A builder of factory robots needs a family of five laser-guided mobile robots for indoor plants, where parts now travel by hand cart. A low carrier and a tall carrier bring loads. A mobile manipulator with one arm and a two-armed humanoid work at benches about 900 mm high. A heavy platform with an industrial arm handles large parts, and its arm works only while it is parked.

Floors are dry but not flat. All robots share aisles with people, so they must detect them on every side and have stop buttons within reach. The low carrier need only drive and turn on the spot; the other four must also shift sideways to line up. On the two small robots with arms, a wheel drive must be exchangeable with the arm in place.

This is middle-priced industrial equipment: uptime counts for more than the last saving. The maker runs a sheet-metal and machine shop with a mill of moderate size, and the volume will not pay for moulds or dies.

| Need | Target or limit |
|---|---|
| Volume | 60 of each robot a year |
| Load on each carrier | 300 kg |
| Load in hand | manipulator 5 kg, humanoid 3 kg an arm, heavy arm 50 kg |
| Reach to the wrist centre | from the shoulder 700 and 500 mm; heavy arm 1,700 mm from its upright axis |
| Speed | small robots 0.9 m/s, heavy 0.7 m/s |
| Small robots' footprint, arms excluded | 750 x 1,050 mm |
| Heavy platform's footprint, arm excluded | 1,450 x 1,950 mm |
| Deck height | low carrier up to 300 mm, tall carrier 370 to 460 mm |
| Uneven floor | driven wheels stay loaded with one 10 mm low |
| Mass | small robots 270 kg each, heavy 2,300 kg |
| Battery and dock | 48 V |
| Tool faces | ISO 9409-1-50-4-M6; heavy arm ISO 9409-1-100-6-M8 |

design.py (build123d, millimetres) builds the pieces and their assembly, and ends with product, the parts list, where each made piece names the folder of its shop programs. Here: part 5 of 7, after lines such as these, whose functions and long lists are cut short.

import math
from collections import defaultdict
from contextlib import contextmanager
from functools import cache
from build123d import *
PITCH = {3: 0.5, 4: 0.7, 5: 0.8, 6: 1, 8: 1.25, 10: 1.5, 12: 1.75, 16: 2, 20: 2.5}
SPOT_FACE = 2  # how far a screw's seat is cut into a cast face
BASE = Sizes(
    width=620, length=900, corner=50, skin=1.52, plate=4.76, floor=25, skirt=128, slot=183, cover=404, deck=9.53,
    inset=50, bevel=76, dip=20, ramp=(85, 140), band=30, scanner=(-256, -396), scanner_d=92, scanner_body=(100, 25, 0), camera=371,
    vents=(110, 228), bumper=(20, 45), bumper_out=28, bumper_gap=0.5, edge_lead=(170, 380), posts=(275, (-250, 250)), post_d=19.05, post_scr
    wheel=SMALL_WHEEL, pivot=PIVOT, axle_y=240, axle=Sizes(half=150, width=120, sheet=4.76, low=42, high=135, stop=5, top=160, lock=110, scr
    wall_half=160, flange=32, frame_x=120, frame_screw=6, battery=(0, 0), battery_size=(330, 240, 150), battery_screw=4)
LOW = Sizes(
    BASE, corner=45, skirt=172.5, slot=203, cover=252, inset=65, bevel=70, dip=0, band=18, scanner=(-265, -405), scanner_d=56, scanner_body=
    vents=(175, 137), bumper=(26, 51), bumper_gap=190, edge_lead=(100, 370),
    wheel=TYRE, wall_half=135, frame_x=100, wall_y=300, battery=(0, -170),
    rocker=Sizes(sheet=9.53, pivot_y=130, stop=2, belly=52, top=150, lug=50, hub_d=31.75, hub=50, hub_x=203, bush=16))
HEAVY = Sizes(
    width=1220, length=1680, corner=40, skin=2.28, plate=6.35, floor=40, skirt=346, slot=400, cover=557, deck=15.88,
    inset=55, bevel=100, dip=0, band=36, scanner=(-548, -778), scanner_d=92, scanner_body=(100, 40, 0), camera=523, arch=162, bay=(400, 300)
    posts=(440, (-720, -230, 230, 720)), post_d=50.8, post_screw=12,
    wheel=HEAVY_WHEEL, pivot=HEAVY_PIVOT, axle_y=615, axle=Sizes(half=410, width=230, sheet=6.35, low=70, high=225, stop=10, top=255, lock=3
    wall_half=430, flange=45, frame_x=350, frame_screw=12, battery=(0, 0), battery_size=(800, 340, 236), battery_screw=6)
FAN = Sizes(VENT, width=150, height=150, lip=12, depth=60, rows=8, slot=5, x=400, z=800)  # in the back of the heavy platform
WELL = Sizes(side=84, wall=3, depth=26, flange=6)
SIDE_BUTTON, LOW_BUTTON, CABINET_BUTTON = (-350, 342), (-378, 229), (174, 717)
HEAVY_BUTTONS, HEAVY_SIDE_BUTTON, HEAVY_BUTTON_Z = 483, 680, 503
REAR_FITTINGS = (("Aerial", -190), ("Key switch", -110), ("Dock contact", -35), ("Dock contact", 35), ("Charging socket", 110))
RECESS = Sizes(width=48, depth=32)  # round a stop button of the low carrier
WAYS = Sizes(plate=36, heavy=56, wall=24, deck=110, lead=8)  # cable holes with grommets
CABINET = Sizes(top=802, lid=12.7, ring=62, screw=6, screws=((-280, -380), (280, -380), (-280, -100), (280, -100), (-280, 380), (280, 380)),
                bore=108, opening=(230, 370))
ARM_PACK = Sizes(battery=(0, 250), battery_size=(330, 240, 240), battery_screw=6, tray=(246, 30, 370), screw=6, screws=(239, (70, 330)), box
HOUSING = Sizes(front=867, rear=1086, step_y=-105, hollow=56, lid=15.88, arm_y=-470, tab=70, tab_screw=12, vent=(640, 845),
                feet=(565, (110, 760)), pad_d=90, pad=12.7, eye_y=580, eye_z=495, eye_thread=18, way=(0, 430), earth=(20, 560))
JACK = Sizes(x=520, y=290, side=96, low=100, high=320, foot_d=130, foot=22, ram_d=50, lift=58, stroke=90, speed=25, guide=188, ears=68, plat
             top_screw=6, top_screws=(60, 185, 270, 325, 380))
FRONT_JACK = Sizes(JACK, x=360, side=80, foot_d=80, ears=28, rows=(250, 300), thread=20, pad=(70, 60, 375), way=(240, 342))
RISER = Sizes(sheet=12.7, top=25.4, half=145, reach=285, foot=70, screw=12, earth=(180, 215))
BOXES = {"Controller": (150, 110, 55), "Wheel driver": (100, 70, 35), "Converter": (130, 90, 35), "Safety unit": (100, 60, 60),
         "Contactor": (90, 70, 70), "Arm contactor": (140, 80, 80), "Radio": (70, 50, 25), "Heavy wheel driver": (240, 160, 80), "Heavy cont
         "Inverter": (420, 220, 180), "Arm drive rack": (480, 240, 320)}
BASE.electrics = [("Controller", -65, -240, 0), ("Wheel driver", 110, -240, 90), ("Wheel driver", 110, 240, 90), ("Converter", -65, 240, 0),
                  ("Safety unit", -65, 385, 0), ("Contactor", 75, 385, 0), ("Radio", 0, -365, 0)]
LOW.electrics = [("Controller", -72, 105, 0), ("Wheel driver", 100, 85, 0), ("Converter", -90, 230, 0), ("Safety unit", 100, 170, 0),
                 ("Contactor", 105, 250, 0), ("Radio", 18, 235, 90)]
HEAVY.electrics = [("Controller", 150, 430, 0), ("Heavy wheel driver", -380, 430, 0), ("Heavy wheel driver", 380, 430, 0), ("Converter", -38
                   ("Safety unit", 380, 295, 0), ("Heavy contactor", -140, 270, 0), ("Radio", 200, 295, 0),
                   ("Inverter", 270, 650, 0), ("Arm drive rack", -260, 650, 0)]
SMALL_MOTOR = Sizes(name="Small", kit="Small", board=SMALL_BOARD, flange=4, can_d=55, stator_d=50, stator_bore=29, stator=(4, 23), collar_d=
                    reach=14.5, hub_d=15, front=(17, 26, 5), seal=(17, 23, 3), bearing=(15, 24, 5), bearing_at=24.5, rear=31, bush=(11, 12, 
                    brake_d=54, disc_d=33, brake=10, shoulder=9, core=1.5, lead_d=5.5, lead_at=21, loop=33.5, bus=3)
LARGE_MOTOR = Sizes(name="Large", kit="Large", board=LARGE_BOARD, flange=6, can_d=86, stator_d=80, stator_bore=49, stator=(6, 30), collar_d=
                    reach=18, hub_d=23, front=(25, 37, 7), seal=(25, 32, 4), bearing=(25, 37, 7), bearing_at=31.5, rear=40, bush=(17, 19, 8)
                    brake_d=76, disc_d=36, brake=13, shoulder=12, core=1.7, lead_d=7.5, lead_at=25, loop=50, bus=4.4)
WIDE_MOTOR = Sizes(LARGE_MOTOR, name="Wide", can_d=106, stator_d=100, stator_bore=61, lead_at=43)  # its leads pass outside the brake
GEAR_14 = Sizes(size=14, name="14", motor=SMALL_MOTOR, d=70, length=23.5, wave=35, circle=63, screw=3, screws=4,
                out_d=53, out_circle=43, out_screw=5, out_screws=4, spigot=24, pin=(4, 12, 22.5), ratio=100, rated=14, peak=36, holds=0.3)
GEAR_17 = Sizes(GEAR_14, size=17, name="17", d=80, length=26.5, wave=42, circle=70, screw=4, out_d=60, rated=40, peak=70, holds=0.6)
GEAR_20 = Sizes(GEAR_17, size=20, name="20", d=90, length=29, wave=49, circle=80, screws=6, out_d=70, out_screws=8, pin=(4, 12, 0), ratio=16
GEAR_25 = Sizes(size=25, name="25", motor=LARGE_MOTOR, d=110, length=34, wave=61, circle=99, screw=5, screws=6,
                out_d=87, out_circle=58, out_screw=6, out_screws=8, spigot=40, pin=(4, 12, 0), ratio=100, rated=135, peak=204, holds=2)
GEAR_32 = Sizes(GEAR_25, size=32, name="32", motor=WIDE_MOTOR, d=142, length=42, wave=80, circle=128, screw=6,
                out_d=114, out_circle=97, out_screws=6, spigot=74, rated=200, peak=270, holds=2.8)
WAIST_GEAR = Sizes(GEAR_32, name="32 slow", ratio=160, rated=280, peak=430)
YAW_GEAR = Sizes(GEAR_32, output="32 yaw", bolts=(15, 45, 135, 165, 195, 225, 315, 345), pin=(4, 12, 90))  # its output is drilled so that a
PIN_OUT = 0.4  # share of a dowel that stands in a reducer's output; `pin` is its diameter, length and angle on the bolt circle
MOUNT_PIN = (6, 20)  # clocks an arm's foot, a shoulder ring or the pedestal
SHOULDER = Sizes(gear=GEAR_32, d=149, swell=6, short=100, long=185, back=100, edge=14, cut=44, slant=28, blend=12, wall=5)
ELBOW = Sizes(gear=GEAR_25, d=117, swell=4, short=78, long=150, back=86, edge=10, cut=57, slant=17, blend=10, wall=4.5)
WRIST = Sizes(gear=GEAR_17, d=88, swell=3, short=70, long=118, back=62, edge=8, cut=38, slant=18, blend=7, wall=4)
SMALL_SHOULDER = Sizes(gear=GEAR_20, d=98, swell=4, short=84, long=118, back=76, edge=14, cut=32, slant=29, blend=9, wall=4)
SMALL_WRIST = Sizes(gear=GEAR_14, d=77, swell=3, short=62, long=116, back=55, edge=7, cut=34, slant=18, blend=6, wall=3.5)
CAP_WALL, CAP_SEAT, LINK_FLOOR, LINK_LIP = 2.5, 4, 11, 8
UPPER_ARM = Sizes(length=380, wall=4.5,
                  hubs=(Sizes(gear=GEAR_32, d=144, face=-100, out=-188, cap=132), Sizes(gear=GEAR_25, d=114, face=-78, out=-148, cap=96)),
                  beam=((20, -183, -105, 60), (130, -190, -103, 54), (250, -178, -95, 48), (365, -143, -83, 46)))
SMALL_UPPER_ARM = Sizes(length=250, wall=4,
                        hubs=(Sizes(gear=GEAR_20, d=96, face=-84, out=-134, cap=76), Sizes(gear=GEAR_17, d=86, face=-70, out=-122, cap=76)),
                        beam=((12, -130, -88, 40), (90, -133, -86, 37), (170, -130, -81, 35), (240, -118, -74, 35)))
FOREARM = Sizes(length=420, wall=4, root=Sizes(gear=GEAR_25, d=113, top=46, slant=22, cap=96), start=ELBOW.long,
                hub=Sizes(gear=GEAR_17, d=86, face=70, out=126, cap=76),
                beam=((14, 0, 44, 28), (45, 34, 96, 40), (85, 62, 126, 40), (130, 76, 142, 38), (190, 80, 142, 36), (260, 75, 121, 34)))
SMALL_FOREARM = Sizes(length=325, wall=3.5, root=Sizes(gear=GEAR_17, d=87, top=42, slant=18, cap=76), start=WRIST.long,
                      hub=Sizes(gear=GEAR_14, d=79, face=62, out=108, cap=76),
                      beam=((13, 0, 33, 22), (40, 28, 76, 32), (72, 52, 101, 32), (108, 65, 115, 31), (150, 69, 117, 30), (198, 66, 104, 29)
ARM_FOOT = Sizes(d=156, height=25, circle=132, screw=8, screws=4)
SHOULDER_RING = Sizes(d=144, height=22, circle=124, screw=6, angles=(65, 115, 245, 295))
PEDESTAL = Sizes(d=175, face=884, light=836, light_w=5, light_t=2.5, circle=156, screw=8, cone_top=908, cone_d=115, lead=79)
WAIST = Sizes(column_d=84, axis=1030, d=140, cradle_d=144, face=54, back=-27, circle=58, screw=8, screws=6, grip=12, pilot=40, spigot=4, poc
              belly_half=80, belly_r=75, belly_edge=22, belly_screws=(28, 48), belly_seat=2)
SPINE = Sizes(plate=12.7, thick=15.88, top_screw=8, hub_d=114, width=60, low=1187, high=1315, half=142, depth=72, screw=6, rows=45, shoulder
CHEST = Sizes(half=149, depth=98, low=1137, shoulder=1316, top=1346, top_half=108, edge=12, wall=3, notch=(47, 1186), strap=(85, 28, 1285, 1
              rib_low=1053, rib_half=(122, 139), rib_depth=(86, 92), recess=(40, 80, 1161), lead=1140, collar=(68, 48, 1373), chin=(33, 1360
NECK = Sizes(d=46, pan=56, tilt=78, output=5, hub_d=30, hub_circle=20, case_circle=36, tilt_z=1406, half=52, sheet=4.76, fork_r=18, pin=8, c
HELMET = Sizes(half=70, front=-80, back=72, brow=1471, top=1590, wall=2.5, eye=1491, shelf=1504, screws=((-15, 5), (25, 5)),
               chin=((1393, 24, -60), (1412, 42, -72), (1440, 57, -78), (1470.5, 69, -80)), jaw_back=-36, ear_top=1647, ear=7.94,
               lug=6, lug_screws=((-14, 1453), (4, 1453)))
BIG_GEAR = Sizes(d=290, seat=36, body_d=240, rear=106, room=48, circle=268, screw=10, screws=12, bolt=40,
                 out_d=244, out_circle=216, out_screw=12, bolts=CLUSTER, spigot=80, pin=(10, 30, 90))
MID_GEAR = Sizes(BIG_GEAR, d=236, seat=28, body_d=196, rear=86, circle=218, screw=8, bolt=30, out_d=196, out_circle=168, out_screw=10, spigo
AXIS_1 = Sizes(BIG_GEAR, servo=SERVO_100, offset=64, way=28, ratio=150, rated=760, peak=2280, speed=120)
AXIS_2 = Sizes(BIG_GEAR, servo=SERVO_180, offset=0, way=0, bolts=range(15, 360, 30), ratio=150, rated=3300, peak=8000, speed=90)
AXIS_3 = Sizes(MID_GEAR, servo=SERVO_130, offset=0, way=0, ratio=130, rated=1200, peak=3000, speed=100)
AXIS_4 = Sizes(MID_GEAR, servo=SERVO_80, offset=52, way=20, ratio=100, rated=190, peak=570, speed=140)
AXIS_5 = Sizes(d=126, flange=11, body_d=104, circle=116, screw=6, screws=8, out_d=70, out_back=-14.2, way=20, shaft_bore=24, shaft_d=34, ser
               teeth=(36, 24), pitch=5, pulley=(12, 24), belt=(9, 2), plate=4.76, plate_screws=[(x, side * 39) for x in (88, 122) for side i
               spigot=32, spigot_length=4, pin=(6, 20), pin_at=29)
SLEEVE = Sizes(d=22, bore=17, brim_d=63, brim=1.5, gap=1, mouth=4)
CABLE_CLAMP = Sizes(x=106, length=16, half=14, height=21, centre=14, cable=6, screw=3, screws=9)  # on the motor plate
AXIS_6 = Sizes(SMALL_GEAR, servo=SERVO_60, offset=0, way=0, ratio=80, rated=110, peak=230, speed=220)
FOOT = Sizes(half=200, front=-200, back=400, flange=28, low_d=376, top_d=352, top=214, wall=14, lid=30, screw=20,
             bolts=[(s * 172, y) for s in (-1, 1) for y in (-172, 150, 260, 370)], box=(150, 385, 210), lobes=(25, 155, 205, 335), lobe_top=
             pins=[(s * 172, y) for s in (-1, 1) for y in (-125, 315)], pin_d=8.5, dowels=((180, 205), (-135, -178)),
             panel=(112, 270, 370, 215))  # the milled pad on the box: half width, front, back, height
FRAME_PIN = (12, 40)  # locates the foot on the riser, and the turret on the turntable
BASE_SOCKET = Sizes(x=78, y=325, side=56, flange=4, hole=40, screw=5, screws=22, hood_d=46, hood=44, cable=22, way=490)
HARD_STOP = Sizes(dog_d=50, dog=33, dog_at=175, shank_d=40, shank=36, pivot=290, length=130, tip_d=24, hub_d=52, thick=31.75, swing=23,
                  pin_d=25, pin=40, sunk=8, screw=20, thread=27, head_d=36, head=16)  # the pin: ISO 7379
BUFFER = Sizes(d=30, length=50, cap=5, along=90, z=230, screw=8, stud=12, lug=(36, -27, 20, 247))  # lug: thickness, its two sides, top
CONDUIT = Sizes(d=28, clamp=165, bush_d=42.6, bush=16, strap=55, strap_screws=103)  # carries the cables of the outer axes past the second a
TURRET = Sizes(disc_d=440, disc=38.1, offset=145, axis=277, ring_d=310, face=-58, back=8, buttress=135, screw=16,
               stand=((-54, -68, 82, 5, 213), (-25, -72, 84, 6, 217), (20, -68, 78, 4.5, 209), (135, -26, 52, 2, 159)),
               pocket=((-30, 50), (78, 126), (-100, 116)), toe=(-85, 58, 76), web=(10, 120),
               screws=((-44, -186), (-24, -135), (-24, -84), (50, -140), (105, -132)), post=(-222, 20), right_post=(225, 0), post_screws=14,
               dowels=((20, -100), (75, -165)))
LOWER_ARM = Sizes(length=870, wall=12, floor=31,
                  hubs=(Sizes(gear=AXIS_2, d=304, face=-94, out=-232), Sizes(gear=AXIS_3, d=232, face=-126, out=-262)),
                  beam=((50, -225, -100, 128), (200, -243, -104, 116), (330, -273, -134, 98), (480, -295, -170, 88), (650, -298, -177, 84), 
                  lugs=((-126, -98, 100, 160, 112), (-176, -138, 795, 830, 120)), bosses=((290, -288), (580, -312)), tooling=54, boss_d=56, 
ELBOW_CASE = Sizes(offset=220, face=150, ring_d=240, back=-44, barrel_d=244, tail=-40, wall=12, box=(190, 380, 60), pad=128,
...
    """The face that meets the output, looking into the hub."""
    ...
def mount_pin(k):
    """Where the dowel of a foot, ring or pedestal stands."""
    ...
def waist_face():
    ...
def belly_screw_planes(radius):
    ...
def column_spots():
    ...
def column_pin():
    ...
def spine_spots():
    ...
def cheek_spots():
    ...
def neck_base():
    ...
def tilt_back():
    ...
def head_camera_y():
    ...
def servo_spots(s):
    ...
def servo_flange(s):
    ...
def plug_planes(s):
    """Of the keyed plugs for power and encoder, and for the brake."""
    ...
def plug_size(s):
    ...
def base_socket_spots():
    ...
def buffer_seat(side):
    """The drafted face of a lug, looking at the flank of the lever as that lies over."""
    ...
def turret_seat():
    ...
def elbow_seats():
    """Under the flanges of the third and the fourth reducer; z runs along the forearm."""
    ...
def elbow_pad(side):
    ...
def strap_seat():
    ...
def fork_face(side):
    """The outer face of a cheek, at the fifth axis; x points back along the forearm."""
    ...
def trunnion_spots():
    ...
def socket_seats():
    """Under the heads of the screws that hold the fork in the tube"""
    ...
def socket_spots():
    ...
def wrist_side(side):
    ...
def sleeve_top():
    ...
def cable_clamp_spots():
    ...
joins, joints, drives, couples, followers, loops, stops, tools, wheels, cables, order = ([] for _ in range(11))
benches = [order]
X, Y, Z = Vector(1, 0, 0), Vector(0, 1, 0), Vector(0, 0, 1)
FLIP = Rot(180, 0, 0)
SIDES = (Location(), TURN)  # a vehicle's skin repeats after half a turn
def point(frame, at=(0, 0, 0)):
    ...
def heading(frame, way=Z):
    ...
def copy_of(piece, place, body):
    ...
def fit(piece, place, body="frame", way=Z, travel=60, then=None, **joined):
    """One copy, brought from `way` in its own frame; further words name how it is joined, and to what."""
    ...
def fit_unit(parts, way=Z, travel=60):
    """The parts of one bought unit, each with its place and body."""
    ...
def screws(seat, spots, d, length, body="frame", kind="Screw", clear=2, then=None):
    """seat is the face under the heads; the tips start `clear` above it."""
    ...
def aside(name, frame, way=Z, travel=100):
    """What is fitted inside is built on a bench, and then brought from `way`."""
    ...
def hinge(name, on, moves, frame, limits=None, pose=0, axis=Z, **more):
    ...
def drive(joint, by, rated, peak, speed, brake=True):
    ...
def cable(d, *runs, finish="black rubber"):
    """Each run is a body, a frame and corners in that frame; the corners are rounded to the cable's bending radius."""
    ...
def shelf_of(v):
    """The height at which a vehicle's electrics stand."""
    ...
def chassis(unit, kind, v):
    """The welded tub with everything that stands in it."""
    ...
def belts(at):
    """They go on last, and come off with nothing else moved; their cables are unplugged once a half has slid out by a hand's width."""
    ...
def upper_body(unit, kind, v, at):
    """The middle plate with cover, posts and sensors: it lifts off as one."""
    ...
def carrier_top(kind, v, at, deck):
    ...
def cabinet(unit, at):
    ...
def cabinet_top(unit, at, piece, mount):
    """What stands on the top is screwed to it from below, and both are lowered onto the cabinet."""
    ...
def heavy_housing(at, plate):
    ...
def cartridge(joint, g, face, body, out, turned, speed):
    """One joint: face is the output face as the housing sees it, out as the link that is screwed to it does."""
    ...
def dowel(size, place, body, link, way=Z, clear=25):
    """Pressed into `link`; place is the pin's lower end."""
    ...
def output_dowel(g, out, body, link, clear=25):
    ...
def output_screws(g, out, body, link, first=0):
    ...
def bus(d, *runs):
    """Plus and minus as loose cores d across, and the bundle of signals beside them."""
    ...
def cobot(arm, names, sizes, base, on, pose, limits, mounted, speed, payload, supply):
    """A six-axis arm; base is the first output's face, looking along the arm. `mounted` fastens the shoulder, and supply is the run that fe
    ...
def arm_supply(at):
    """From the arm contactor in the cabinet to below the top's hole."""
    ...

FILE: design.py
def manipulator(at):
    """The arm has its whole ranges; the controller's safe zones keep it off the cabinet that it stands on."""
    foot = at * Pos(0, CABINET.mount_y, CABINET.top)
    base = foot * Pos(0, 0, ARM_FOOT.height)

    @contextmanager
    def mounted():
        with cabinet_top("C", at, "Arm cabinet top", ARM_FOOT):
            yield
            output_screws(SHOULDER.gear, base * FLIP, "frame", fit("Arm foot", foot, way=-Z, travel=30))

    cobot("C", ("Shoulder", "Upper arm", "Elbow", "Forearm", "Wrist"), (SHOULDER, UPPER_ARM, ELBOW, FOREARM, WRIST),
          base, "frame", POSE_C, (360, 135, 150, 360, 135, 360), mounted, 180, 5, arm_supply(at))


# ---------------------------------------------------------------- humanoid
def waist(at, centre):
    k, yaw, pitch = WAIST, centre * Pos(0, 0, PEDESTAL.face), centre * waist_face().location
    hinge("D waist yaw", "frame", "D waist", yaw, (-90, 90))
    hinge("D waist pitch", "D waist", "D torso", pitch, (0, 45))
    with cabinet_top("D", at, "Torso cabinet top", PEDESTAL):
        pedestal = fit("Pedestal", centre)
        cartridge("D waist yaw", YAW_GEAR, yaw, "frame", yaw, "D waist", 60)
        light = copy_of("Light ring", centre * Pos(0, 0, PEDESTAL.light - PEDESTAL.light_w / 2 + 0.1), "frame")
        benches[-1].append({"put": [light], "in_place": "wound"})
        joins.append([light, pedestal, "glue"])
    foot = centre * Pos(0, 0, PEDESTAL.cone_top)
    with aside("D waist housing", centre):
        fit("Waist housing", centre, "D waist")
        cone = fit("Waist cone", centre, "D waist", -Z)
        dowel(MOUNT_PIN, foot * Pos(*column_pin(), -MOUNT_PIN[1] / 2), "D waist", cone, -Z)
        screws(foot * under(-k.grip).location, column_spots(), k.screw, 30, "D waist", clear=k.grip + 5)
        dowel(YAW_GEAR.pin, yaw * Pos(*pin_spot(YAW_GEAR), -PIN_OUT * YAW_GEAR.pin[1]), "D waist", cone, -Z)
    screws(foot * Pos(0, 0, -7), output_spots(YAW_GEAR), YAW_GEAR.out_screw, 25, "D waist", clear=2 * k.d)
    cartridge("D waist pitch", WAIST_GEAR, pitch, "D waist", pitch, "D torso", 60)
    output_dowel(WAIST_GEAR, pitch, "D torso", fit("Spine", pitch, "D torso", travel=20))
    screws(pitch * Pos(0, 0, SPINE.thick - WAIST_GEAR.out_screw - 1), output_spots(WAIST_GEAR), WAIST_GEAR.out_screw, 20, "D torso")
    for side in SIDES:
        fit("Belly shell", centre * side, "D waist", -Y, k.belly_r + 10)
        for plane in belly_screw_planes(k.d / 2 + k.belly_seat):
            screws(centre * side * plane.location, [(0, 0)], 3, 8, "D waist")


def shoulder_face(centre, side):
    """The outer face of the shoulder beam, with x up."""
    return centre * facing((side * SPINE.half, 0, SPINE.shoulder_z), (side, 0, 0), (0, 0, 1)).location


def shoulder_beam(centre):
    k, body, pan = SPINE, "D torso", centre * Pos(0, 0, neck_base())
    fit("Beam bottom", centre * Pos(0, 0, k.low), body)
    screws(centre * Pos(0, 0, k.low + k.plate), spine_spots(), k.top_screw, 25, body)
    for side in (-1, 1):
        fit("Beam cheek", shoulder_face(centre, side), body)
        screws(shoulder_face(centre, side) * Pos(0, 0, -k.screw - 0.5), [p for p in cheek_spots() if p[0] < 0], k.screw, 16, body)
    with aside("D beam top", centre):
        fit("Beam top", centre * Pos(0, 0, k.high - k.plate), body)
        drive("D neck pan", fit_unit([("Pan servo", pan, body), ("Pan output", pan, "D neck")]), 5, 10, 90)
        screws(centre * under(k.high - k.plate).location, circle_of(NECK.case_circle, 4), 3, 20, body)
    for side in (-1, 1):
        screws(shoulder_face(centre, side) * Pos(0, 0, -k.screw - 0.5), [p for p in cheek_spots() if p[0] > 0], k.screw, 16, body)
    hinge("D neck pan", body, "D neck", pan, (-90, 90))


def head(centre):
    k, h, body = NECK, HELMET, "D head"
    tilt = centre * facing((k.half - k.sheet, 0, k.tilt_z), (1, 0, 0)).location
    hinge("D neck tilt", "D neck", body, tilt, (-30, 30))
    fit("Neck fork", centre, "D neck")
    screws(centre * Pos(0, 0, neck_base() + k.sheet), circle_of(k.hub_circle, 4), 3, 10, "D neck", "Button screw")
    with aside("D head frame", centre):
        servo = fit_unit([("Tilt servo", tilt, body), ("Tilt output", tilt, "D neck")])
        fit("Head bracket", centre, body, -X, 100)
        screws(centre * facing((tilt_back() - k.sheet, 0, k.tilt_z), (-1, 0, 0)).location, circle_of(k.case_circle, 4), 3, 10, body)
        fit("Head camera", centre * Pos(0, head_camera_y(), h.shelf), body, -Y)
        screws(centre * Pos(0, 0, h.shelf + k.sheet), corners(16, [head_camera_y()]), 3, 10, body)
    drive("D neck tilt", servo, 5, 10, 90)
    screws(tilt * Pos(0, 0, k.sheet), circle_of(k.hub_circle, 4), 3, 10, "D neck")
    fit("Neck pin", centre * facing((tilt_back() + 8, 0, k.tilt_z), (-1, 0, 0)).location, body, travel=30, glue=servo[0])
    helmet = fit("Helmet", centre, body, travel=80)
    screws(centre * Pos(0, 0, h.shelf + k.sheet + CAP_SEAT), h.screws, 4, 10, body)
    fit("Face mask", centre, body, -Y, 100)
    screws(centre * facing((tilt_back() - k.sheet - h.lug, 0, 0), (-1, 0, 0)).location, from_below(h.lug_screws), 4, 10, body)
    for side in (-1, 1):
        fit("Ear", centre * Plane.YZ.offset(side * (h.half + h.ear / 2) - h.ear / 2).location, body, Z * side, glue=helmet)


def humanoid(at):
    centre = at * Pos(0, CABINET.mount_y)
    waist(at, centre)
    shoulder_beam(centre)
    hub = (92, 0, SPINE.low + 30)  # the loom branches here in crimped splices
    for arm, side, pose in (("DL", -1, POSE_LEFT), ("DR", 1, POSE_RIGHT)):
        seat, k = shoulder_face(centre, side), SHOULDER_RING
        base = seat * Pos(0, 0, k.height)

        @contextmanager
        def mounted():
            with aside(f"{arm} shoulder", seat, travel=30):
                yield
                disc = fit("Shoulder ring", seat, "D torso", -Z, 30)
                output_screws(SMALL_SHOULDER.gear, base * FLIP, "D torso", disc)
                dowel(MOUNT_PIN, seat * Pos(*mount_pin(k), -MOUNT_PIN[1] / 2), "D torso", disc, -Z)
            for spot in polar(k.circle, k.angles):
                screws(seat * Pos(0, 0, k.height - k.screw - 1), [spot], k.screw, 25, "D torso", clear=k.screw + 3, then=Vector(heading(seat, spot)) * 40)

        cobot(arm, ("Small shoulder", "Small upper arm", "Wrist", "Small forearm", "Small wrist"), (SMALL_SHOULDER, SMALL_UPPER_ARM, WRIST, SMALL_FOREARM, SMALL_WRIST),
              base, "D torso", pose, (180, 110, 140, 360, 120, 360), mounted, 120, 3,
              ("D torso", centre, hub, (side * 20 + 40, side * 20, SPINE.shoulder_z - 12), (side * 110, 0, SPINE.shoulder_z)))
    shells = [fit("Chest shell", centre * side, "D torso", -Y, CHEST.depth + 20) for side in SIDES]
    screws(centre * Pos(0, 0, SPINE.high + CAP_SEAT), corners(CHEST.screws[0], (-CHEST.screws[1], CHEST.screws[1])), 4, 12, "D torso")
    fit("Chest light", centre * facing((0, -CHEST.recess[1], CHEST.recess[2]), (0, -1, 0)).location, "D torso", glue=shells[0])
    head(centre)
    z, tap, trunk, behind = WAIST.axis, tap_depth(GEAR_32), 5.5, WAIST.face + SPINE.thick + 3.5  # 10 mm2
    crossing = PEDESTAL.cone_top + WAIST.way[2]
    bus(trunk, arm_supply(at), ("frame", centre, (0, 0, PEDESTAL.face - tap)))
    bus(trunk, ("frame", centre, (0, 0, PEDESTAL.face - tap), (0, 0, PEDESTAL.face)),
        ("D waist", centre, (0, 0, crossing), (-40, 0, crossing + 40 / tan(WAIST.way[1])), (-72, 0, z - 36), (-72, 0, z), (WAIST.face - tap, 0, z)))
    bus(trunk, ("D waist", centre, (WAIST.face - tap, 0, z), (WAIST.face, 0, z)),
        ("D torso", centre, (behind, 0, z), (behind, 14, z + 45), (behind + 4, 10, z + 85), (92, 0, SPINE.low - 30), hub))
    for x, finish in ((-1, "red plastic"), (1, "black plastic")):
        cable(1.2, ("frame", at * Pos(12 * x, 0), *arm_supply(at)[2:-1]), ("frame", centre, (x, PEDESTAL.lead, CABINET.top - 110), (x, PEDESTAL.lead, PEDESTAL.light),
                                                                           (x, PEDESTAL.d / 2 - PEDESTAL.light_t, PEDESTAL.light)), finish=finish)
    cable(3, ("D torso", centre, hub, (0, 0, hub[2]), (0, 0, CHEST.lead), (0, -CHEST.recess[1], CHEST.lead)))
    cable(4, ("D torso", centre, hub, (-38, 0, SPINE.high - 55), (-38, 0, SPINE.high + 18), (-NECK.d / 2, 0, SPINE.high + 18)))
    cable(4, ("D head", centre, (0, NECK.d / 2, NECK.tilt_z), (0, 45, NECK.tilt_z), (0, 20, NECK.tilt_z + 55), (0, head_camera_y() + 12, HELMET.shelf - 8)))
    # The head's cable lies three quarters of a turn round the pan servo, in a loose coil that opens and closes inside the collar
    coil = [(x * NECK.coil, y * NECK.coil, SPINE.high + rise) for x, y, rise in ((-1, 0, 17), (-1, -1, 20), (1, -1, 26), (1, 0.9, 32), (0, 0.9, 36))]
    cable(5, ("D torso", centre, hub, (-10, 0, SPINE.high - 55), (-38, 0, SPINE.high - 25), *coil, (0, 0.8 * NECK.coil, neck_base() - 4)),
          ("D head", centre, (0, 34, NECK.tilt_z), (0, 10, NECK.tilt_z + 55), (0, head_camera_y() + 12, HELMET.shelf - 13)))


# ---------------------------------------------------------------- industrial arm
def servo(joint, s, flange, body, way=-Z, travel=160):
    """Gives the motor, its shaft, and the run into its main plug; the brake's two cores leave that cable for the second plug."""
    rotor, plugs, top = f"{joint} rotor", [flange * plane.location for plane in plug_planes(s)], plug_size(s)
    motor, shaft, *_ = fit_unit([(f"{joint} motor", flange, body), (f"{joint} motor shaft", flange, rotor), (f"{joint} encoder", flange, body),
                                 *((f"{joint} plug", plug, body) for plug in plugs)], way, travel)
    hinge(rotor, body, rotor, flange)
    cable(min(4, s.lead), (body, plugs[0], (0, 0, top), (0, 0, top + s.lead)), (body, plugs[1], (0, 0, top + s.lead), (0, 0, top)), finish="blue plastic")
    return motor, shaft, (body, plugs[0], (0, 0, top + s.lead), (0, 0, top))


def reducer_screws(a, seat, body, then=None):
    screws(seat * Pos(0, 0, a.seat - a.screw - 2), circle_of(a.circle, a.screws), a.screw, a.bolt, body, clear=a.screw + 20, then=then)


def cycloid(joint, a, seat, body, out, turned, screws_from=None):
    """A reducer on its seat, with the servo motor screwed to its back. The sixth goes in with its motor on, and is screwed down afterward."""
    s, rotor, face = a.servo, f"{joint} rotor", seat * Pos(0, 0, a.seat)
    flange = face * Pos(0, a.offset, -a.rear)
    _, output, gear = fit_unit([(f"{joint} reducer", face, body), (f"{joint} output", out, turned), (f"{joint} input gear", flange, rotor)], travel=a.rear)
    if a is not AXIS_6:
        reducer_screws(a, seat, body, screws_from)
    motor, shaft, run = servo(joint, s, flange, body)
    joins.append([gear, shaft, "glue"])
    screws(flange * under(-servo_flange(s)).location, servo_spots(s), s.screw, {5: 20, 6: 20, 8: 30, 12: 45}[s.screw], body)
    couples.append({"follows": rotor, "drive": joint, "ratio": a.ratio, "between": [gear, output], "unit": True})
    drive(joint, (motor, shaft), a.rated, a.peak, a.speed)
    return run


def cluster_screws(a, out, floor, length, body, link):
    output_dowel(a, out, body, link)
    screws(out * Pos(0, 0, floor), polar(a.out_circle, a.bolts), a.out_screw, length, body, clear=12)


def bend_drive(driven, turned, link):
    """Reducer, motor, belt and cover of the fifth axis; gives the run into the motor's plug."""
    a, s, body, flange = AXIS_5, AXIS_5.servo, link[4], driven * Pos(WRIST_FORK.motor_at, 0)
    _, output, hollow = fit_unit([("E5 reducer", driven, body), ("E5 output", turned, link[5]), ("E5 input shaft", driven, "E5 input")], travel=60)
    screws(driven * Pos(0, 0, a.flange - a.screw - 0.5), circle_of(a.circle, a.screws), a.screw, 16, body, clear=10)
    large = fit("Reducer pulley", driven, "E5 input", travel=20, glue=hollow)
    fit("Cable sleeve", turned, link[5], travel=80, press=output)
    with aside("E5 motor", flange, travel=s.length + 50):
        motor, shaft, run = servo("E5", s, flange, body)
        plate = fit("Motor plate", driven, body)
        fit("Plate grommet", driven * Pos(a.plate_way[0], 0, a.plate), body, travel=25, snap=plate)
        screws(flange * under(-servo_flange(s)).location, servo_spots(s), s.screw, 16, body)
        small = fit("Motor pulley", flange, "E5 rotor", travel=20, glue=shaft)
    screws(driven * Pos(0, 0, a.plate), a.plate_screws, a.screw, 16, body)
    fit("Cable clamp", driven * Pos(0, 0, a.plate), body)
    screws(driven * Pos(0, 0, a.plate + CABLE_CLAMP.height), cable_clamp_spots(), CABLE_CLAMP.screw, 25, body)
    belt = copy_of("Toothed belt", driven, body)
    benches[-1].append({"put": [belt], "in_place": "wound"})
    fit("Belt cover", driven, body)
    screws(driven * Pos(0, 0, BELT_COVER.seat), BELT_COVER.screws, BELT_COVER.screw, 16, body, clear=BELT_COVER.height)
    hinge("E5 input", body, "E5 input", driven)
    couples.append({"follows": "E5 input", "drive": "E5", "ratio": a.ratio, "between": [hollow, output], "unit": True})
    couples.append({"follows": "E5 rotor", "drive": "E5 input", "between": [small, large], "belt": belt})
    drive("E5", (motor, shaft), a.rated, a.peak, a.speed)
    return run


def heavy_wrist(g4, g5, g6, link):
    """Gives the runs into the plugs of both wrist motors."""
    k, w, f = WRIST_FORK, WRIST_BODY, HEAVY_FLANGE
    driven, idle, nose = g4 * fork_face(1).location, g4 * fork_face(-1).location, g5 * Pos(0, 0, w.nose)
    fifth = bend_drive(driven, g5 * facing((k.out, 0, 0), (1, 0, 0), (0, 0, -1)).location, link)
    body = fit("Wrist body", g5, link[5], -X, AXIS_5.spigot_length + 1, then=Vector(heading(g5)) * 150)
    pin = AXIS_5.pin
    dowel(pin, g5 * wrist_side(1).location * Pos(AXIS_5.pin_at, 0, (PIN_OUT - 1) * pin[1]), link[5], body, -Z, 2 * k.out)
    screws(g5 * facing((w.half - w.floor + SPOT_FACE, 0, 0), (-1, 0, 0), (0, 0, -1)).location, circle_of(w.circle, w.screws), w.screw, 30, link[5])
    seat = g5 * wrist_side(-1).location * Pos(0, 0, -w.bearing[2])
    outer, inner = fit_unit([("Wrist bearing outer", seat, link[5]), ("Wrist bearing inner", seat, link[4])], travel=70)
    joins.append([outer, body, "glue"])
    fit("Trunnion", idle, link[4], travel=70, press=inner)
    screws(idle * Pos(0, 0, 5), trunnion_spots(), k.screw, 16, link[4])
    with aside("E6 drive", nose, travel=w.nose + 60):
        sixth = cycloid("E6", AXIS_6, nose, link[5], g6, link[6])
    reducer_screws(AXIS_6, nose, link[5])
    flange = fit("Heavy tool flange", g6, link[6], travel=20)
    output_dowel(AXIS_6, g6, link[6], flange)
    screws(g6 * Pos(0, 0, f.height - f.recess), polar(AXIS_6.out_circle, AXIS_6.bolts), AXIS_6.out_screw, 16, link[6], "Button screw")
    tools.append({"on": flange, "at": point(g6, (0, 0, f.height)), "payload_kg": 50})
    return fifth, sixth


def foot_panel_parts(foot):
    """The two sockets and the swinging stop; gives the stop's lever."""
    k, s, panel = HARD_STOP, BASE_SOCKET, foot * Pos(0, 0, FOOT.panel[3])
    for side in (-1, 1):
        fit("Base socket", panel * Pos(side * s.x, s.y))
    screws(panel * Pos(0, 0, s.flange), base_socket_spots(), s.screw, 12, clear=s.hood)
    buffers = {side: fit("Stop buffer", foot * buffer_seat(side).location, travel=BUFFER.stud + 3, then=(0, 0, 100)) for side in (-1, 1)}
    lever = fit("Stop lever", panel * Pos(0, k.pivot), "E1 stop")
    fit("Shoulder screw", panel * Pos(0, k.pivot, -k.sunk), travel=k.pin + k.thread + 5)
    hinge("E1 stop", "frame", "E1 stop", panel * Pos(0, k.pivot), (-k.swing, k.swing))
    stops.extend({"joint": "E1 stop", "at": side * k.swing, "between": [lever, buffer]} for side, buffer in buffers.items())
    return lever


def hose_clamp(place, body):
    fit("Hose clamp", place, body)
    screws(place * Pos(0, 0, 10), corners(30, [0]), 6, 16, body, clear=40)


def turret_brackets(g1, link):
    k = TURRET
    top = g1 * Pos(0, 0, k.disc)
    spots = [(0, -k.post_screws), (0, k.post_screws)]
    for post in (k.post, k.right_post):
        fit("Bracket block", top * Pos(*post), link[1])
    fit("Turret bracket", top * Pos(0, 0, k.disc), link[1])
    fit("Hose saddle", top * Pos(*k.post, k.disc + BRACKET), link[1])
    screws(top * Pos(*k.post, k.disc + BRACKET + SADDLE_SEAT), spots, 8, 70, link[1])
    screws(top * Pos(*k.right_post, k.disc), spots, 8, 50, link[1])
    hose_clamp(top * Pos(0, CONDUIT.clamp), link[1])


def dress_brackets(g2, g3, link):
    strap = g3 * strap_seat().location
    fit("Tail strap", strap, link[3])
    screws(strap * Pos(0, 0, BRACKET), corners(CONDUIT.strap_screws, [0]), 6, 16, link[3])
    hose_clamp(strap * Pos(0, 0, BRACKET) * Rot(0, 0, 90), link[3])
    for z, x in LOWER_ARM.bosses:
        pad = g2 * facing((x, 0, z), (-1, 0, 0), (0, -1, 0)).location
        fit("Arm bracket", pad, link[2])
        screws(pad * Pos(0, 0, BRACKET), corners(16, [0]), 6, 16, link[2])
        hose_clamp(pad * Pos(0, -62, BRACKET), link[2])
    left, right = (g3 * elbow_pad(side).location for side in (-1, 1))
    with aside("E elbow bracket", left):
        plate = fit("Elbow plate", left, link[3])
        fit("Elbow outrigger", left, link[3], weld=plate)
    screws(left * Pos(0, 0, BRACKET), corners(16, [0]), 6, 16, link[3])
    hose_clamp(left * Pos(*ELBOW_CLAMP, BRACKET), link[3])
    fit("Socket bracket", right, link[3])
    fit("User socket", right * Pos(0, 0, SOCKET_BRACKET[0]), link[3])
    screws(right * Pos(0, 0, SOCKET_BRACKET[0] + 5), corners(16, [0]), 6, 16, link[3])


def industrial_arm(at, riser):
    q, link = POSE_E, ["frame", *(f"E link {n}" for n in range(1, 7))]
    foot = at * Pos(0, HOUSING.arm_y, HOUSING.front)
    g1 = foot * Pos(0, 0, FOOT.top + BIG_GEAR.seat) * Rot(0, 0, q[0])
    g2 = g1 * Pos(0, -TURRET.offset, TURRET.axis) * Rot(q[1], 0, 0)
    g3 = g2 * Pos(0, 0, LOWER_ARM.length) * Rot(q[2], 0, 0)
    g4 = g3 * Pos(0, ELBOW_CASE.offset, ELBOW_CASE.face) * Rot(0, 0, q[3])
    g5 = g4 * Pos(0, 0, WRIST_FORK.length) * Rot(q[4], 0, 0)
    g6 = g5 * Pos(0, 0, WRIST_BODY.reach - HEAVY_FLANGE.height) * Rot(0, 0, q[5])
    # Only the first axis has a hard stop; the drive rack's safe limits end the others' ranges.
    ranges = ((-180, 180), (-90, 135), (-10, 164), (-200, 200), (-125, 125), (-360, 360))
    for n, frame in enumerate((g1, g2, g3, g4, g5, g6)):
        hinge(f"E{n + 1}", link[n], link[n + 1], frame, ranges[n], q[n], X if n in (1, 2, 4) else Z)
    out2, out3 = (g2 * hub_face(hub, z).location for hub, z in zip(LOWER_ARM.hubs, (0, LOWER_ARM.length)))

    for spot in FOOT.dowels:
        dowel(FRAME_PIN, foot * Pos(*spot, -FRAME_PIN[1] / 2), "frame", riser)
    with aside("E foot", foot):
        fit("Heavy foot", foot)
        first = cycloid("E1", AXIS_1, foot * Pos(0, 0, FOOT.top), link[0], g1, link[1])
        lever = foot_panel_parts(foot)
    screws(foot * Pos(0, 0, FOOT.flange), FOOT.bolts, FOOT.screw, 55)
    with aside("E turret", g1, travel=70):
        k, table = HARD_STOP, fit("Turntable", g1, link[1])
        followers.append({"joint": "E1 stop", "between": [lever, fit("Stop dog", g1 * Pos(0, -k.dog_at), link[1], -Z, press=table)], "pushed": True})
        fit("Turret grommet", g1 * Pos(0, 0, TURRET.disc), link[1], travel=25, press=table)
        for spot in TURRET.dowels:
            dowel(FRAME_PIN, g1 * Pos(*spot, TURRET.disc - FRAME_PIN[1] / 2), link[1], table)
        fit("Turret", g1, link[1])
        screws(g1 * under(TURRET.screw + 1).location, from_below(TURRET.screws), TURRET.screw, 45, link[1])
    cluster_screws(BIG_GEAR, g1, TURRET.disc, 55, link[1], table)
    second = cycloid("E2", AXIS_2, g1 * turret_seat().location, link[1], out2, link[2], (0, 0, BIG_GEAR.d))
    turret_brackets(g1, link)
    lower = fit("Lower arm", g2, link[2], -X, 30)
    cluster_screws(AXIS_2, out2, LOWER_ARM.floor - SPOT_FACE, 50, link[2], lower)
    ports = [(x, next(half for height, *_, half in LOWER_ARM.beam if height == z), z) for x, z in LOWER_ARM.ports]
    for port in ports:
        fit("Conduit bush", g2 * facing(port, (0, 1, 0)).location * Pos(0, 0, 2 - CONDUIT.bush), link[2], travel=30, press=lower)
    with aside("E elbow", out3, -Z, 30):
        fit("Elbow case", g3, link[3])
        third = cycloid("E3", AXIS_3, g3 * elbow_seats()[0].location, link[3], out3, link[2])
        fourth = cycloid("E4", AXIS_4, g3 * elbow_seats()[1].location, link[3], g4, link[4])
    cluster_screws(MID_GEAR, out3, LOWER_ARM.floor - SPOT_FACE, 45, link[2], lower)
    tube = fit("Wrist tube", g4, link[4], travel=30)
    cluster_screws(MID_GEAR, g4, WRIST_FORK.flange - SPOT_FACE, 35, link[4], tube)
    fit("Wrist fork", g4, link[4], travel=WRIST_FORK.socket + 10, glue=tube)
    for seat in socket_seats():
        screws(g4 * seat.location, socket_spots(), WRIST_FORK.socket_screw, 20, link[4], clear=8)
    fifth, sixth = heavy_wrist(g4, g5, g6, link)
    dress_brackets(g2, g3, link)

    # Two machine cables join the drive rack to the sockets on the foot. The arm's own cables are threaded with bare contacts, and get their plugs' shells after that.
    # They rise through the hollow first reducer and go on in a conduit, whose loops are 1150 and 850 long and so span the second and the third axis
    k, s, w, deck = ELBOW_CASE, BASE_SOCKET, WRIST_FORK, HOUSING.front
    for side in (-1, 1):
        rack, x, hood = socket(HEAVY, "rack", 0.25 + 0.1 * side), side * (s.cable + 1) / 2, FOOT.panel[3] + s.hood - 18
        cable(s.cable, ("frame", at, rack, (*rack[:2], rack[2] + 110), (rack[0], 420, rack[2] + 110), (rack[0], 420, deck - 100)),
              ("frame", foot, (x, s.way, -100), (x, s.way, 70), (side * s.x, s.way, hood), (side * s.x, s.y + s.hood_d / 2 + 14, hood)), finish="orange rubber")
    left, right = (("frame", foot, (side * s.x, s.y, FOOT.panel[3] - 34), (side * s.x, s.y - 20, 100)) for side in (-1, 1))
    from_left, from_right = ((*run, (run[2][0], -40, 80), (0, -6, 80), (0, 0, FOOT.top - BIG_GEAR.rear + BIG_GEAR.seat)) for run in (left, right))
    bore, tail = TURRET.disc + 22, k.tail - BRACKET - 22
    rise = (link[1], g1, (0, 0, -BIG_GEAR.seat), (0, 0, TURRET.disc + 60))
    (port_x, _, port_z), (exit_x, _, exit_z) = ports
    lower_loop = ((link[1], g1, (0, CONDUIT.clamp - 20, bore), (0, 520, bore), (0, 640, 340)), (link[2], g2, (port_x, 360, port_z), ports[0]))
    upper_loop = ((link[2], g2, ports[1], (exit_x, 230, exit_z), (-150, 250, LOWER_ARM.length + 130)),
                  (link[3], g3, (-150, k.offset - CONDUIT.strap, tail), (20, k.offset - CONDUIT.strap, tail)))
    trunk = (rise, (link[1], g1, (0, 100, bore)), *lower_loop, (link[2], g2, (port_x, 0, port_z), (-232, 0, 490), (exit_x, 0, exit_z)), *upper_loop)
    out = (link[3], g3, (70, k.offset - CONDUIT.strap, tail))
    in_fork = (link[3], g3, (50, k.offset, tail - 20), (0, k.offset, tail), (0, k.offset, 50)), (link[4], g4, (0, 0, 20), (0, 0, w.length - w.motor_at - 90))
    cheek, (way, _) = g4 * fork_face(1).location, AXIS_5.plate_way
    clamped, over, far = AXIS_5.plate + CABLE_CLAMP.centre, sleeve_top() + CABLE_CLAMP.cable / 2 + 0.2, (CABLE_CLAMP.cable + 1 - SLEEVE.bore) / 2
    for loop in (lower_loop, upper_loop):
        cable(CONDUIT.d, *loop, finish="#c9c9cf plastic")
    cable(8, right, first)
    cable(10, from_right, rise, (link[1], g1, (130, 40, TURRET.disc + 70), (158, 20, TURRET.axis + 165)), second)
    cable(8, from_right, *trunk, out, (link[3], g3, (110, 60, -125), (65, -125, -90), (65, -125, 111)), third)
    cable(6, from_left, *trunk, out, (link[3], g3, (70, 344, -90), (0, 344, -70)), fourth)
    cable(6, from_left, *trunk, out, *in_fork, (link[4], cheek, (w.motor_at + 38, 14, -90)), fifth)
    cable(6, from_left, *trunk, out, *in_fork,
          (link[4], cheek, (w.motor_at + 38, -20, -90), (w.motor_at, -42, -70), (way, -18, -45), (way, 0, -15), (way, 0, clamped), (66, 0, clamped), (42, 0, over),
           (far, 0, over), (far, 0, -20)),
          (link[5], g5, (35, 0, 0), (35, 30, 14)), sixth)
    cable(6, from_left, *trunk, out, (link[3], g3, (k.pad + 30, k.offset, -130), (k.pad + 30, k.offset, -48)))


# ---------------------------------------------------------------- harness of a vehicle
def tray_of(v):
    """The height at which a vehicle's cables run."""
    return {LOW: LOW_BUTTON[1], BASE: 290, HEAVY: 500}[v]


def socket(v, name, along, which=0):
    """A plug on one of the boxes."""
    name, x, y, turn = [box for box in v.electrics if name in box[0].lower()][which]
    return x + along * BOXES[name][0] * cos(turn), y + along * BOXES[name][0] * sin(turn), shelf_of(v) + BOXES[name][2]


def arm_socket(along):
    """A plug on the arm contactor."""
    name, x, y, _ = ARM_PACK.box
    return x + along * BOXES[name][0], y, deck_top(BASE) + BASE.plate + BOXES[name][2]

def harness(unit, v, at):
    tray, stop, bus, earth = tray_of(v), "yellow plastic", "green plastic", "#9acd32 plastic"
    low = {LOW: v.slot - 45, BASE: tray, HEAVY: deck_top(v) + 180}[v]  # just over the boxes
    up = [(*hole, z) for hole in {LOW: cable_holes(v), BASE: [], HEAVY: [HOUSING.way]}[v] for z in (low, tray)]
    main, branch = (19, 13) if v is HEAVY else (9.5, 6)  # 120 and 50 mm2, or 25 and 10

    def plug(name, along, which=0, z=low):
        """A socket and the corner above it."""
        end = socket(v, name, along, which)
        return end, (*end[:2], z)

    def run(d, *points, finish="black rubber"):
        cable(d, ("frame", at, *points), finish=finish)

    def pair(d, first, *between, last):
        """Plus and minus, side by side."""
        for aside_by, finish in ((d / 2, "red plastic"), (-d / 2, "black plastic")):
            ends = [(x, y + aside_by, z) for x, y, z in (first, last)]
            run(d, ends[0], *((x, y + aside_by, z + aside_by) for x, y, z in between), ends[1], finish=finish)

    def down(x, y, z):
        return (x, y, tray), (x, y, z)

    def to_panel(x, y, z, nx, ny):
        """On the heavy platform the cable lies in a bow, which gives the belt its slack."""
        bow = [(x - math.copysign(300, x), y - 300 * ny, tray) if ny else (x - 330 * nx, y + 90, tray)] if v is HEAVY else []
        return *bow, (x - 190 * nx, y - 190 * ny, tray), (x - 70 * nx, y - 70 * ny, z), (x, y, z)

    def to_scanner(side):
        """Its plug is on the side of its body, between the ears."""
        d, body, _ = v.scanner_body
        return [(side * (v.scanner[0] + r * cos(45)), side * (v.scanner[1] + r * cos(45)), z) for r, z in ((d / 2 + 40, tray), (d / 2 + 16, mid_top(v) + body / 2), (d / 2, mid_top(v) + body / 2))]

    (x, y), (length, _, height) = v.battery, v.battery_size
    if v is HEAVY:  # the leads hang slack behind the bay's door, and are unplugged there
        end, over = (length / 2 + 13, y, floor_top(v) + height - 50), v.slot - 50
        pair(main, *plug("contactor", -0.3), *up, *down(*cable_holes(v)[2], over - 30), (end[0], y, over), last=end)
    else:
        pair(main, *plug("contactor", -0.3), *up, (x + 65, y, tray), last=(x + 65, y, floor_top(v) + height))
    for name, x in REAR_FITTINGS:
        box, along, d = {"Aerial": ("radio", 0, 3), "Key switch": ("contactor", 0.38, 4), "Dock contact": ("contactor", -0.2, 9.5), "Charging socket": ("contactor", -0.2, 8)}[name]
        run(d, *plug(box, along), *up, *to_panel(*rear_fitting(v, x).offset(-44).origin, 0, 1))
    for x, y in edge_leads(v):
        for side, finish in ((-1, stop), (1, "white plastic")):  # a pair of cores to each of its two contact bands
            z, end = v.bumper[1] - 7, math.copysign(v.length / 2, y)
            run(1.5, *plug("safety", 0.04 * side - 0.4), *up, *down(x + side, y, z), (x + side, end * 0.97, z), (x + 2.5 * side, end, z), finish=finish)
    run(6, *plug("contactor", -0.1), *plug("converter", 0.3)[::-1])
    for name in ("controller", "safety", "radio"):
        run(4, *plug("converter", -0.3), *plug(name, 0.3)[::-1])
    run(4, *plug("safety", 0.1), *plug("contactor", 0.3)[::-1], finish=stop)
    run(4, *plug("controller", 0.1), *plug("safety", -0.1)[::-1], finish=bus)
    run(4, *plug("controller", 0.2), *plug("radio", -0.2)[::-1], finish=bus)
    for which in range(1 if v is LOW else 2):
        end, above = plug("driver", 0.3, which)
        pair(branch, *plug("contactor", 0.1), above, last=end)
        run(4, *plug("controller", -0.1), *plug("driver", 0.1, which)[::-1], finish=bus)
        run(4, *plug("safety", 0.2), *plug("driver", 0.18, which)[::-1], finish=stop)
        d = v.wheel.drive
        for side, name in ((-1, "left"), (1, "right")):
            x, z = side * (wheel_face(v) - d.face - d.wall - 55), v.wheel.d / 2 + d.motor / 2 + 4
            y, over = (0, low) if v is LOW else (cable_holes(v)[which][1], (z + v.slot) / 2)
            way = [] if v is LOW else [*up, *down(cable_holes(v)[which][0], y + side * (d.cable + 1) / 2, over)]
            if v is BASE:  # a loop, so that the cradle comes down far enough for a hand to reach the plug
                back = cable_holes(v)[which][0] - side * 65
                way += [(back, y + side * 5, over), (back, y + side * 68, over), (x, y + side * 68, over)]
            body = f"A {name} rocker" if v is LOW else f"{unit} axle" if which else "frame"
            cable(d.cable, ("frame", at, *plug("driver", 0.1 * side - 0.2, which), *way), (body, at, (x, y, over), (x, y, z)), finish="orange rubber")
    run(4, *plug("controller", -0.3), *up, *to_panel(0, v.skin + BASE.plate + 25 - v.length / 2, v.camera, 0, -1))
    for x, y in band_leads(v):
        run(3, *plug("converter", -0.1), *up, *down(x, y, v.slot - 1))
    for side in (-1, 1):
        round_posts = [(-side * 520, -side * 500, tray)] if v is HEAVY else []
        run(5, *plug("safety", -0.3), *up, *round_posts, *to_scanner(side))
        if v is HEAVY:
            buttons = [(side * HEAVY_BUTTONS, 44 - v.length / 2, HEAVY_BUTTON_Z, 0, -1), (side * (v.width / 2 - 44), HEAVY_SIDE_BUTTON, HEAVY_BUTTON_Z, side, 0)]
        else:
            (y, z), depth = (LOW_BUTTON, RECESS.depth) if v is LOW else (SIDE_BUTTON, WELL.depth - WELL.wall)
            buttons = [(side * (v.width / 2 - depth - 44), side * y, z, side, 0)]
        for button in buttons:
            run(4, *plug("safety", -0.2), *up, *to_panel(*button), finish=stop)
    if unit in "CD":
        (x, z), y = CABINET_BUTTON, WELL.depth - WELL.wall + 44 - v.length / 2
        run(4, *plug("safety", 0), *down(10, CABINET.way, v.cover + 80), (x, y + 70, z), (x, y, z), finish=stop)
        (x, y), over = ARM_PACK.battery, deck_top(v) + v.plate + ARM_PACK.battery_size[2]
        pair(main, arm_socket(0.3), (*arm_socket(0.3)[:2], over + 50), (x + 65, y, over + 50), last=(x + 65, y, over))
        for name, along, d, finish in (("contactor", -0.1, 8, "black rubber"), ("safety", -0.2, 4, stop), ("controller", -0.3, 4, bus)):
            end = arm_socket(along)
            run(d, *plug(name, 0.2), *down(end[0], -10, end[2] + 40), (*end[:2], end[2] + 40), end, finish=finish)
    if v is not HEAVY:
        return
    high = socket(v, "rack", 0)[2] + 50
    for side in (-1, 1):
        (x, z), y, end = FRONT_JACK.way, front_jack_y() + 22, side * FRONT_JACK.x
        run(6, *plug("contactor", 0), *up, *down(side * 20, -v.axle_y, z), (side * x, -v.axle_y - 50, z), (side * x, y, z), (end, y, z), (end, y, JACK.high))
    for x, y in corners(JACK.x, [JACK.y]):
        run(6, *plug("contactor", 0), *up, *down(*cable_holes(v)[3], JACK.way), (0.7 * x, y, JACK.way), (x, y, JACK.way), (x, y, JACK.high))
    end, above = plug("inverter", -0.3, z=high)
    pair(branch, *plug("contactor", 0.2, z=high), above, last=end)
    run(10, *plug("inverter", 0.3, z=high), *plug("rack", -0.3, z=high)[::-1], finish="orange rubber")
    for name, along, finish in (("safety", -0.1, stop), ("controller", 0.1, bus)):
        run(4, *plug(name, 0.38, z=high), *plug("rack", along, z=high)[::-1], finish=finish)
    for side in (-1, 1):
        x, y = side * FAN.x, (v.length - FAN.depth) / 2
        run(4, *plug("converter", 0, z=high), (x, y, high), (x, y, FAN.z + FAN.height / 2 - FAN.lip))
    on_deck, on_riser = ((x, y + dy + 11, deck_top(v) + z + 12) for (x, y), dy, z in ((HOUSING.earth, 0, 0), (RISER.earth, HOUSING.arm_y, RISER.sheet)))
    for name in ("inverter", "rack"):
        run(5, *plug(name, 0, z=high), (*on_deck[:2], high), on_deck, finish=earth)
    run(5, on_riser, (*on_riser[:2], low), (on_riser[0], HOUSING.arm_y + FOOT.back + 20, low), (on_deck[0], on_deck[1] - 90, low), (*on_deck[:2], low), on_deck, finish=earth)


def line_up():
    for unit, kind, v in (("A", "Low", LOW), ("B", "Base", BASE), ("C", "Base", BASE), ("D", "Base", BASE), ("E", "Heavy", HEAVY)):
        at = chassis(unit, kind, v)
        deck = upper_body(unit, kind, v, at)
        harness(unit, v, at)
        if unit in "CD":
            cabinet(unit, at)
            (manipulator if unit == "C" else humanoid)(at)
        else:
            carrier_top(kind, v, at, deck)
        if unit == "E":
            industrial_arm(at, heavy_housing(at, deck))
            belts(at)


# ================================================================ what each piece is
STEEL, ALUMINIUM, SHEET_ALUMINIUM, CAST_ALUMINIUM = "mild steel S235", "aluminium 6061-T6", "aluminium 5052-H32", "aluminium A356"
WHITE, BLACK, GREY, FRAME = "#ebe8ec paint", "#17171a paint", "#7c808c paint", "#3a3c42 paint"
BLACK_PLASTIC, RED, BLUE, RUBBER = "#141416 plastic", "#d9261c plastic", "#7f96ff plastic", "#202024 plastic"
KINDS = {"Low": LOW, "Base": BASE, "Heavy": HEAVY}
GEARS = (GEAR_14, GEAR_17, GEAR_20, GEAR_25, GEAR_32)
MOTORS = {"Small": SMALL_MOTOR, "Large": LARGE_MOTOR}
WINDINGS = {**MOTORS, "Wide": WIDE_MOTOR}
GROMMETS = {"Grommet": (WAYS.plate, BASE.plate), "Heavy grommet": (WAYS.heavy, HEAVY.plate), "Wall grommet": (WAYS.wall, JACK.wall),
            "Lead grommet": (WAYS.lead, BASE.plate, 1.8), "Skin grommet": (WAYS.lead, BASE.skin, 1.8),
            "Plate grommet": (AXIS_5.plate_way[1], AXIS_5.plate, 1.8), "Bulkhead grommet": (WAYS.wall, HEAVY.plate),
            "Deck grommet": (WAYS.deck, HEAVY.deck), "Housing grommet": (WAYS.heavy, HEAVY.skin), "Turret grommet": (BIG_GEAR.spigot, 12, 26)}
AXES = {"E1": AXIS_1, "E2": AXIS_2, "E3": AXIS_3, "E4": AXIS_4, "E6": AXIS_6}


def made(material, finish, *names):
    return {name: {"folder": name.lower().replace(" ", "_"), "material": material, "finish": finish} for name in names}


def each(*names, of=KINDS):
    return [f"{kind} {name}" for kind in of for name in names]


def bought(label, finish, grams, threads=(), material="steel", **more):
    return {"bought": label, "finish": finish, "material": material, "grams": grams, "threads": list(threads), **more}


def tapped(d, spots, z0, z1, male=False, pitch=None):
    return [{"male": male, "d": d, "pitch": pitch or PITCH[d], "from": [x, y, z0], "to": [x, y, z1]} for x, y in spots]


def made_pieces():
    return {
        **made(STEEL, FRAME, *each("floor plate", "bulkhead"), *each("axle channel", "axle end", of=("Base", "Heavy")), "Rocker", "Rocker hub", "Rocker lug",
               "Caster arm", "Caster pad", "Cradle plate", "Cradle cheek", "Side wall", "Jack pad", "Bay door", "Battery tray", "Riser sole", "Riser side", "Riser end"),
        **made(STEEL, WHITE, *each("skirt", "slot wall", "ledge", "middle plate", "deck post"), "Scanner shelf", "Low cover", "Base cover", "Front belt", "Rear belt",
               "Button recess", "Hatch", "Hatch backing", "Camera plate", "Cabinet", "Cabinet ring", "Front housing", "Rear housing", "Hollow wall", "Front deck", "Housing foot",
               "Nut plate", "Eye post", "Belt post", "Hatch stop", "Door frame", "Cabinet door", "Bay end", "Riser top", "Turntable", "Bracket block"),
        **made(STEEL, BLACK, "Heavy deck"),
        **made("structural steel S355", BLACK, "Stop lever"),
        **made(STEEL, GREY, "Tail strap", "Motor plate", "Socket bracket", "Turret bracket", "Arm bracket", "Elbow plate", "Elbow outrigger"),
        **made("steel C45", "blackened steel", *each("pivot pin")),
        **made("steel C45", "steel", *each("motor shaft", of=MOTORS)),
        **made("steel C45", "zinc steel", "Stop dog"),
        **made("steel C45", "#4a4f58 paint", "Heavy tool flange"),
        **made("steel C45", WHITE, "Trunnion"),
        **made("stainless steel 304", "stainless steel", *each("centre tube", of=MOTORS)),
        **made("acetal (POM)", "white plastic", "Cable sleeve"),
        **made("phosphor bronze", "bronze", "Base pivot bush", "Heavy pivot bush", "Rocker bush"),
        **made(ALUMINIUM, BLACK, "Low deck", "Base deck", "Cabinet deck", "Rear top"),
        **made(ALUMINIUM, GREY, "Arm cabinet top", "Torso cabinet top", "Load pad", "Ear"),
        **made(ALUMINIUM, WHITE, "Arm foot", "Pedestal", "Waist cone", "Shoulder ring"),
        **made(ALUMINIUM, "aluminium", *(f"Motor can {g.size}" for g in GEARS), *each("front shield", of=WINDINGS),
               "Tool flange", "Spine", "Beam top", "Beam bottom", "Beam cheek"),
        **made(SHEET_ALUMINIUM, WHITE, "Neck fork"),
        **made(SHEET_ALUMINIUM, BLACK, "Head bracket"),
        **made(CAST_ALUMINIUM, WHITE, *each("housing", of=MODULES), "Upper arm", "Small upper arm", "Forearm", "Small forearm", "Elbow case", "Wrist tube", "Wrist fork", "Wrist body"),
        **made(CAST_ALUMINIUM, BLACK, "Waist housing"),
        **made("cast iron", WHITE, "Turret", "Lower arm"),
        **made("cast iron", BLACK, "Heavy foot"),
        **made("resin", BLACK, *each("cap", of=MODULES), "Hub cap 132", "Hub cap 96", "Hub cap 76", "Face mask"),
        **made("resin", WHITE, "Button well", "Belly shell", "Chest shell", "Helmet", "Belt cover"),
        **made("resin", BLACK_PLASTIC, "Wheel guard"),
        **made("rubber", RUBBER, "Low bumper", "Base bumper"),
        **made("rubber", "#3b3b41 plastic", "Low mat", "Base mat"),
        **made("FR4", "green", *each("joint board", of=MOTORS)),
    }


MODULES = {"Shoulder": SHOULDER, "Elbow": ELBOW, "Wrist": WRIST, "Small shoulder": SMALL_SHOULDER, "Small wrist": SMALL_WRIST}
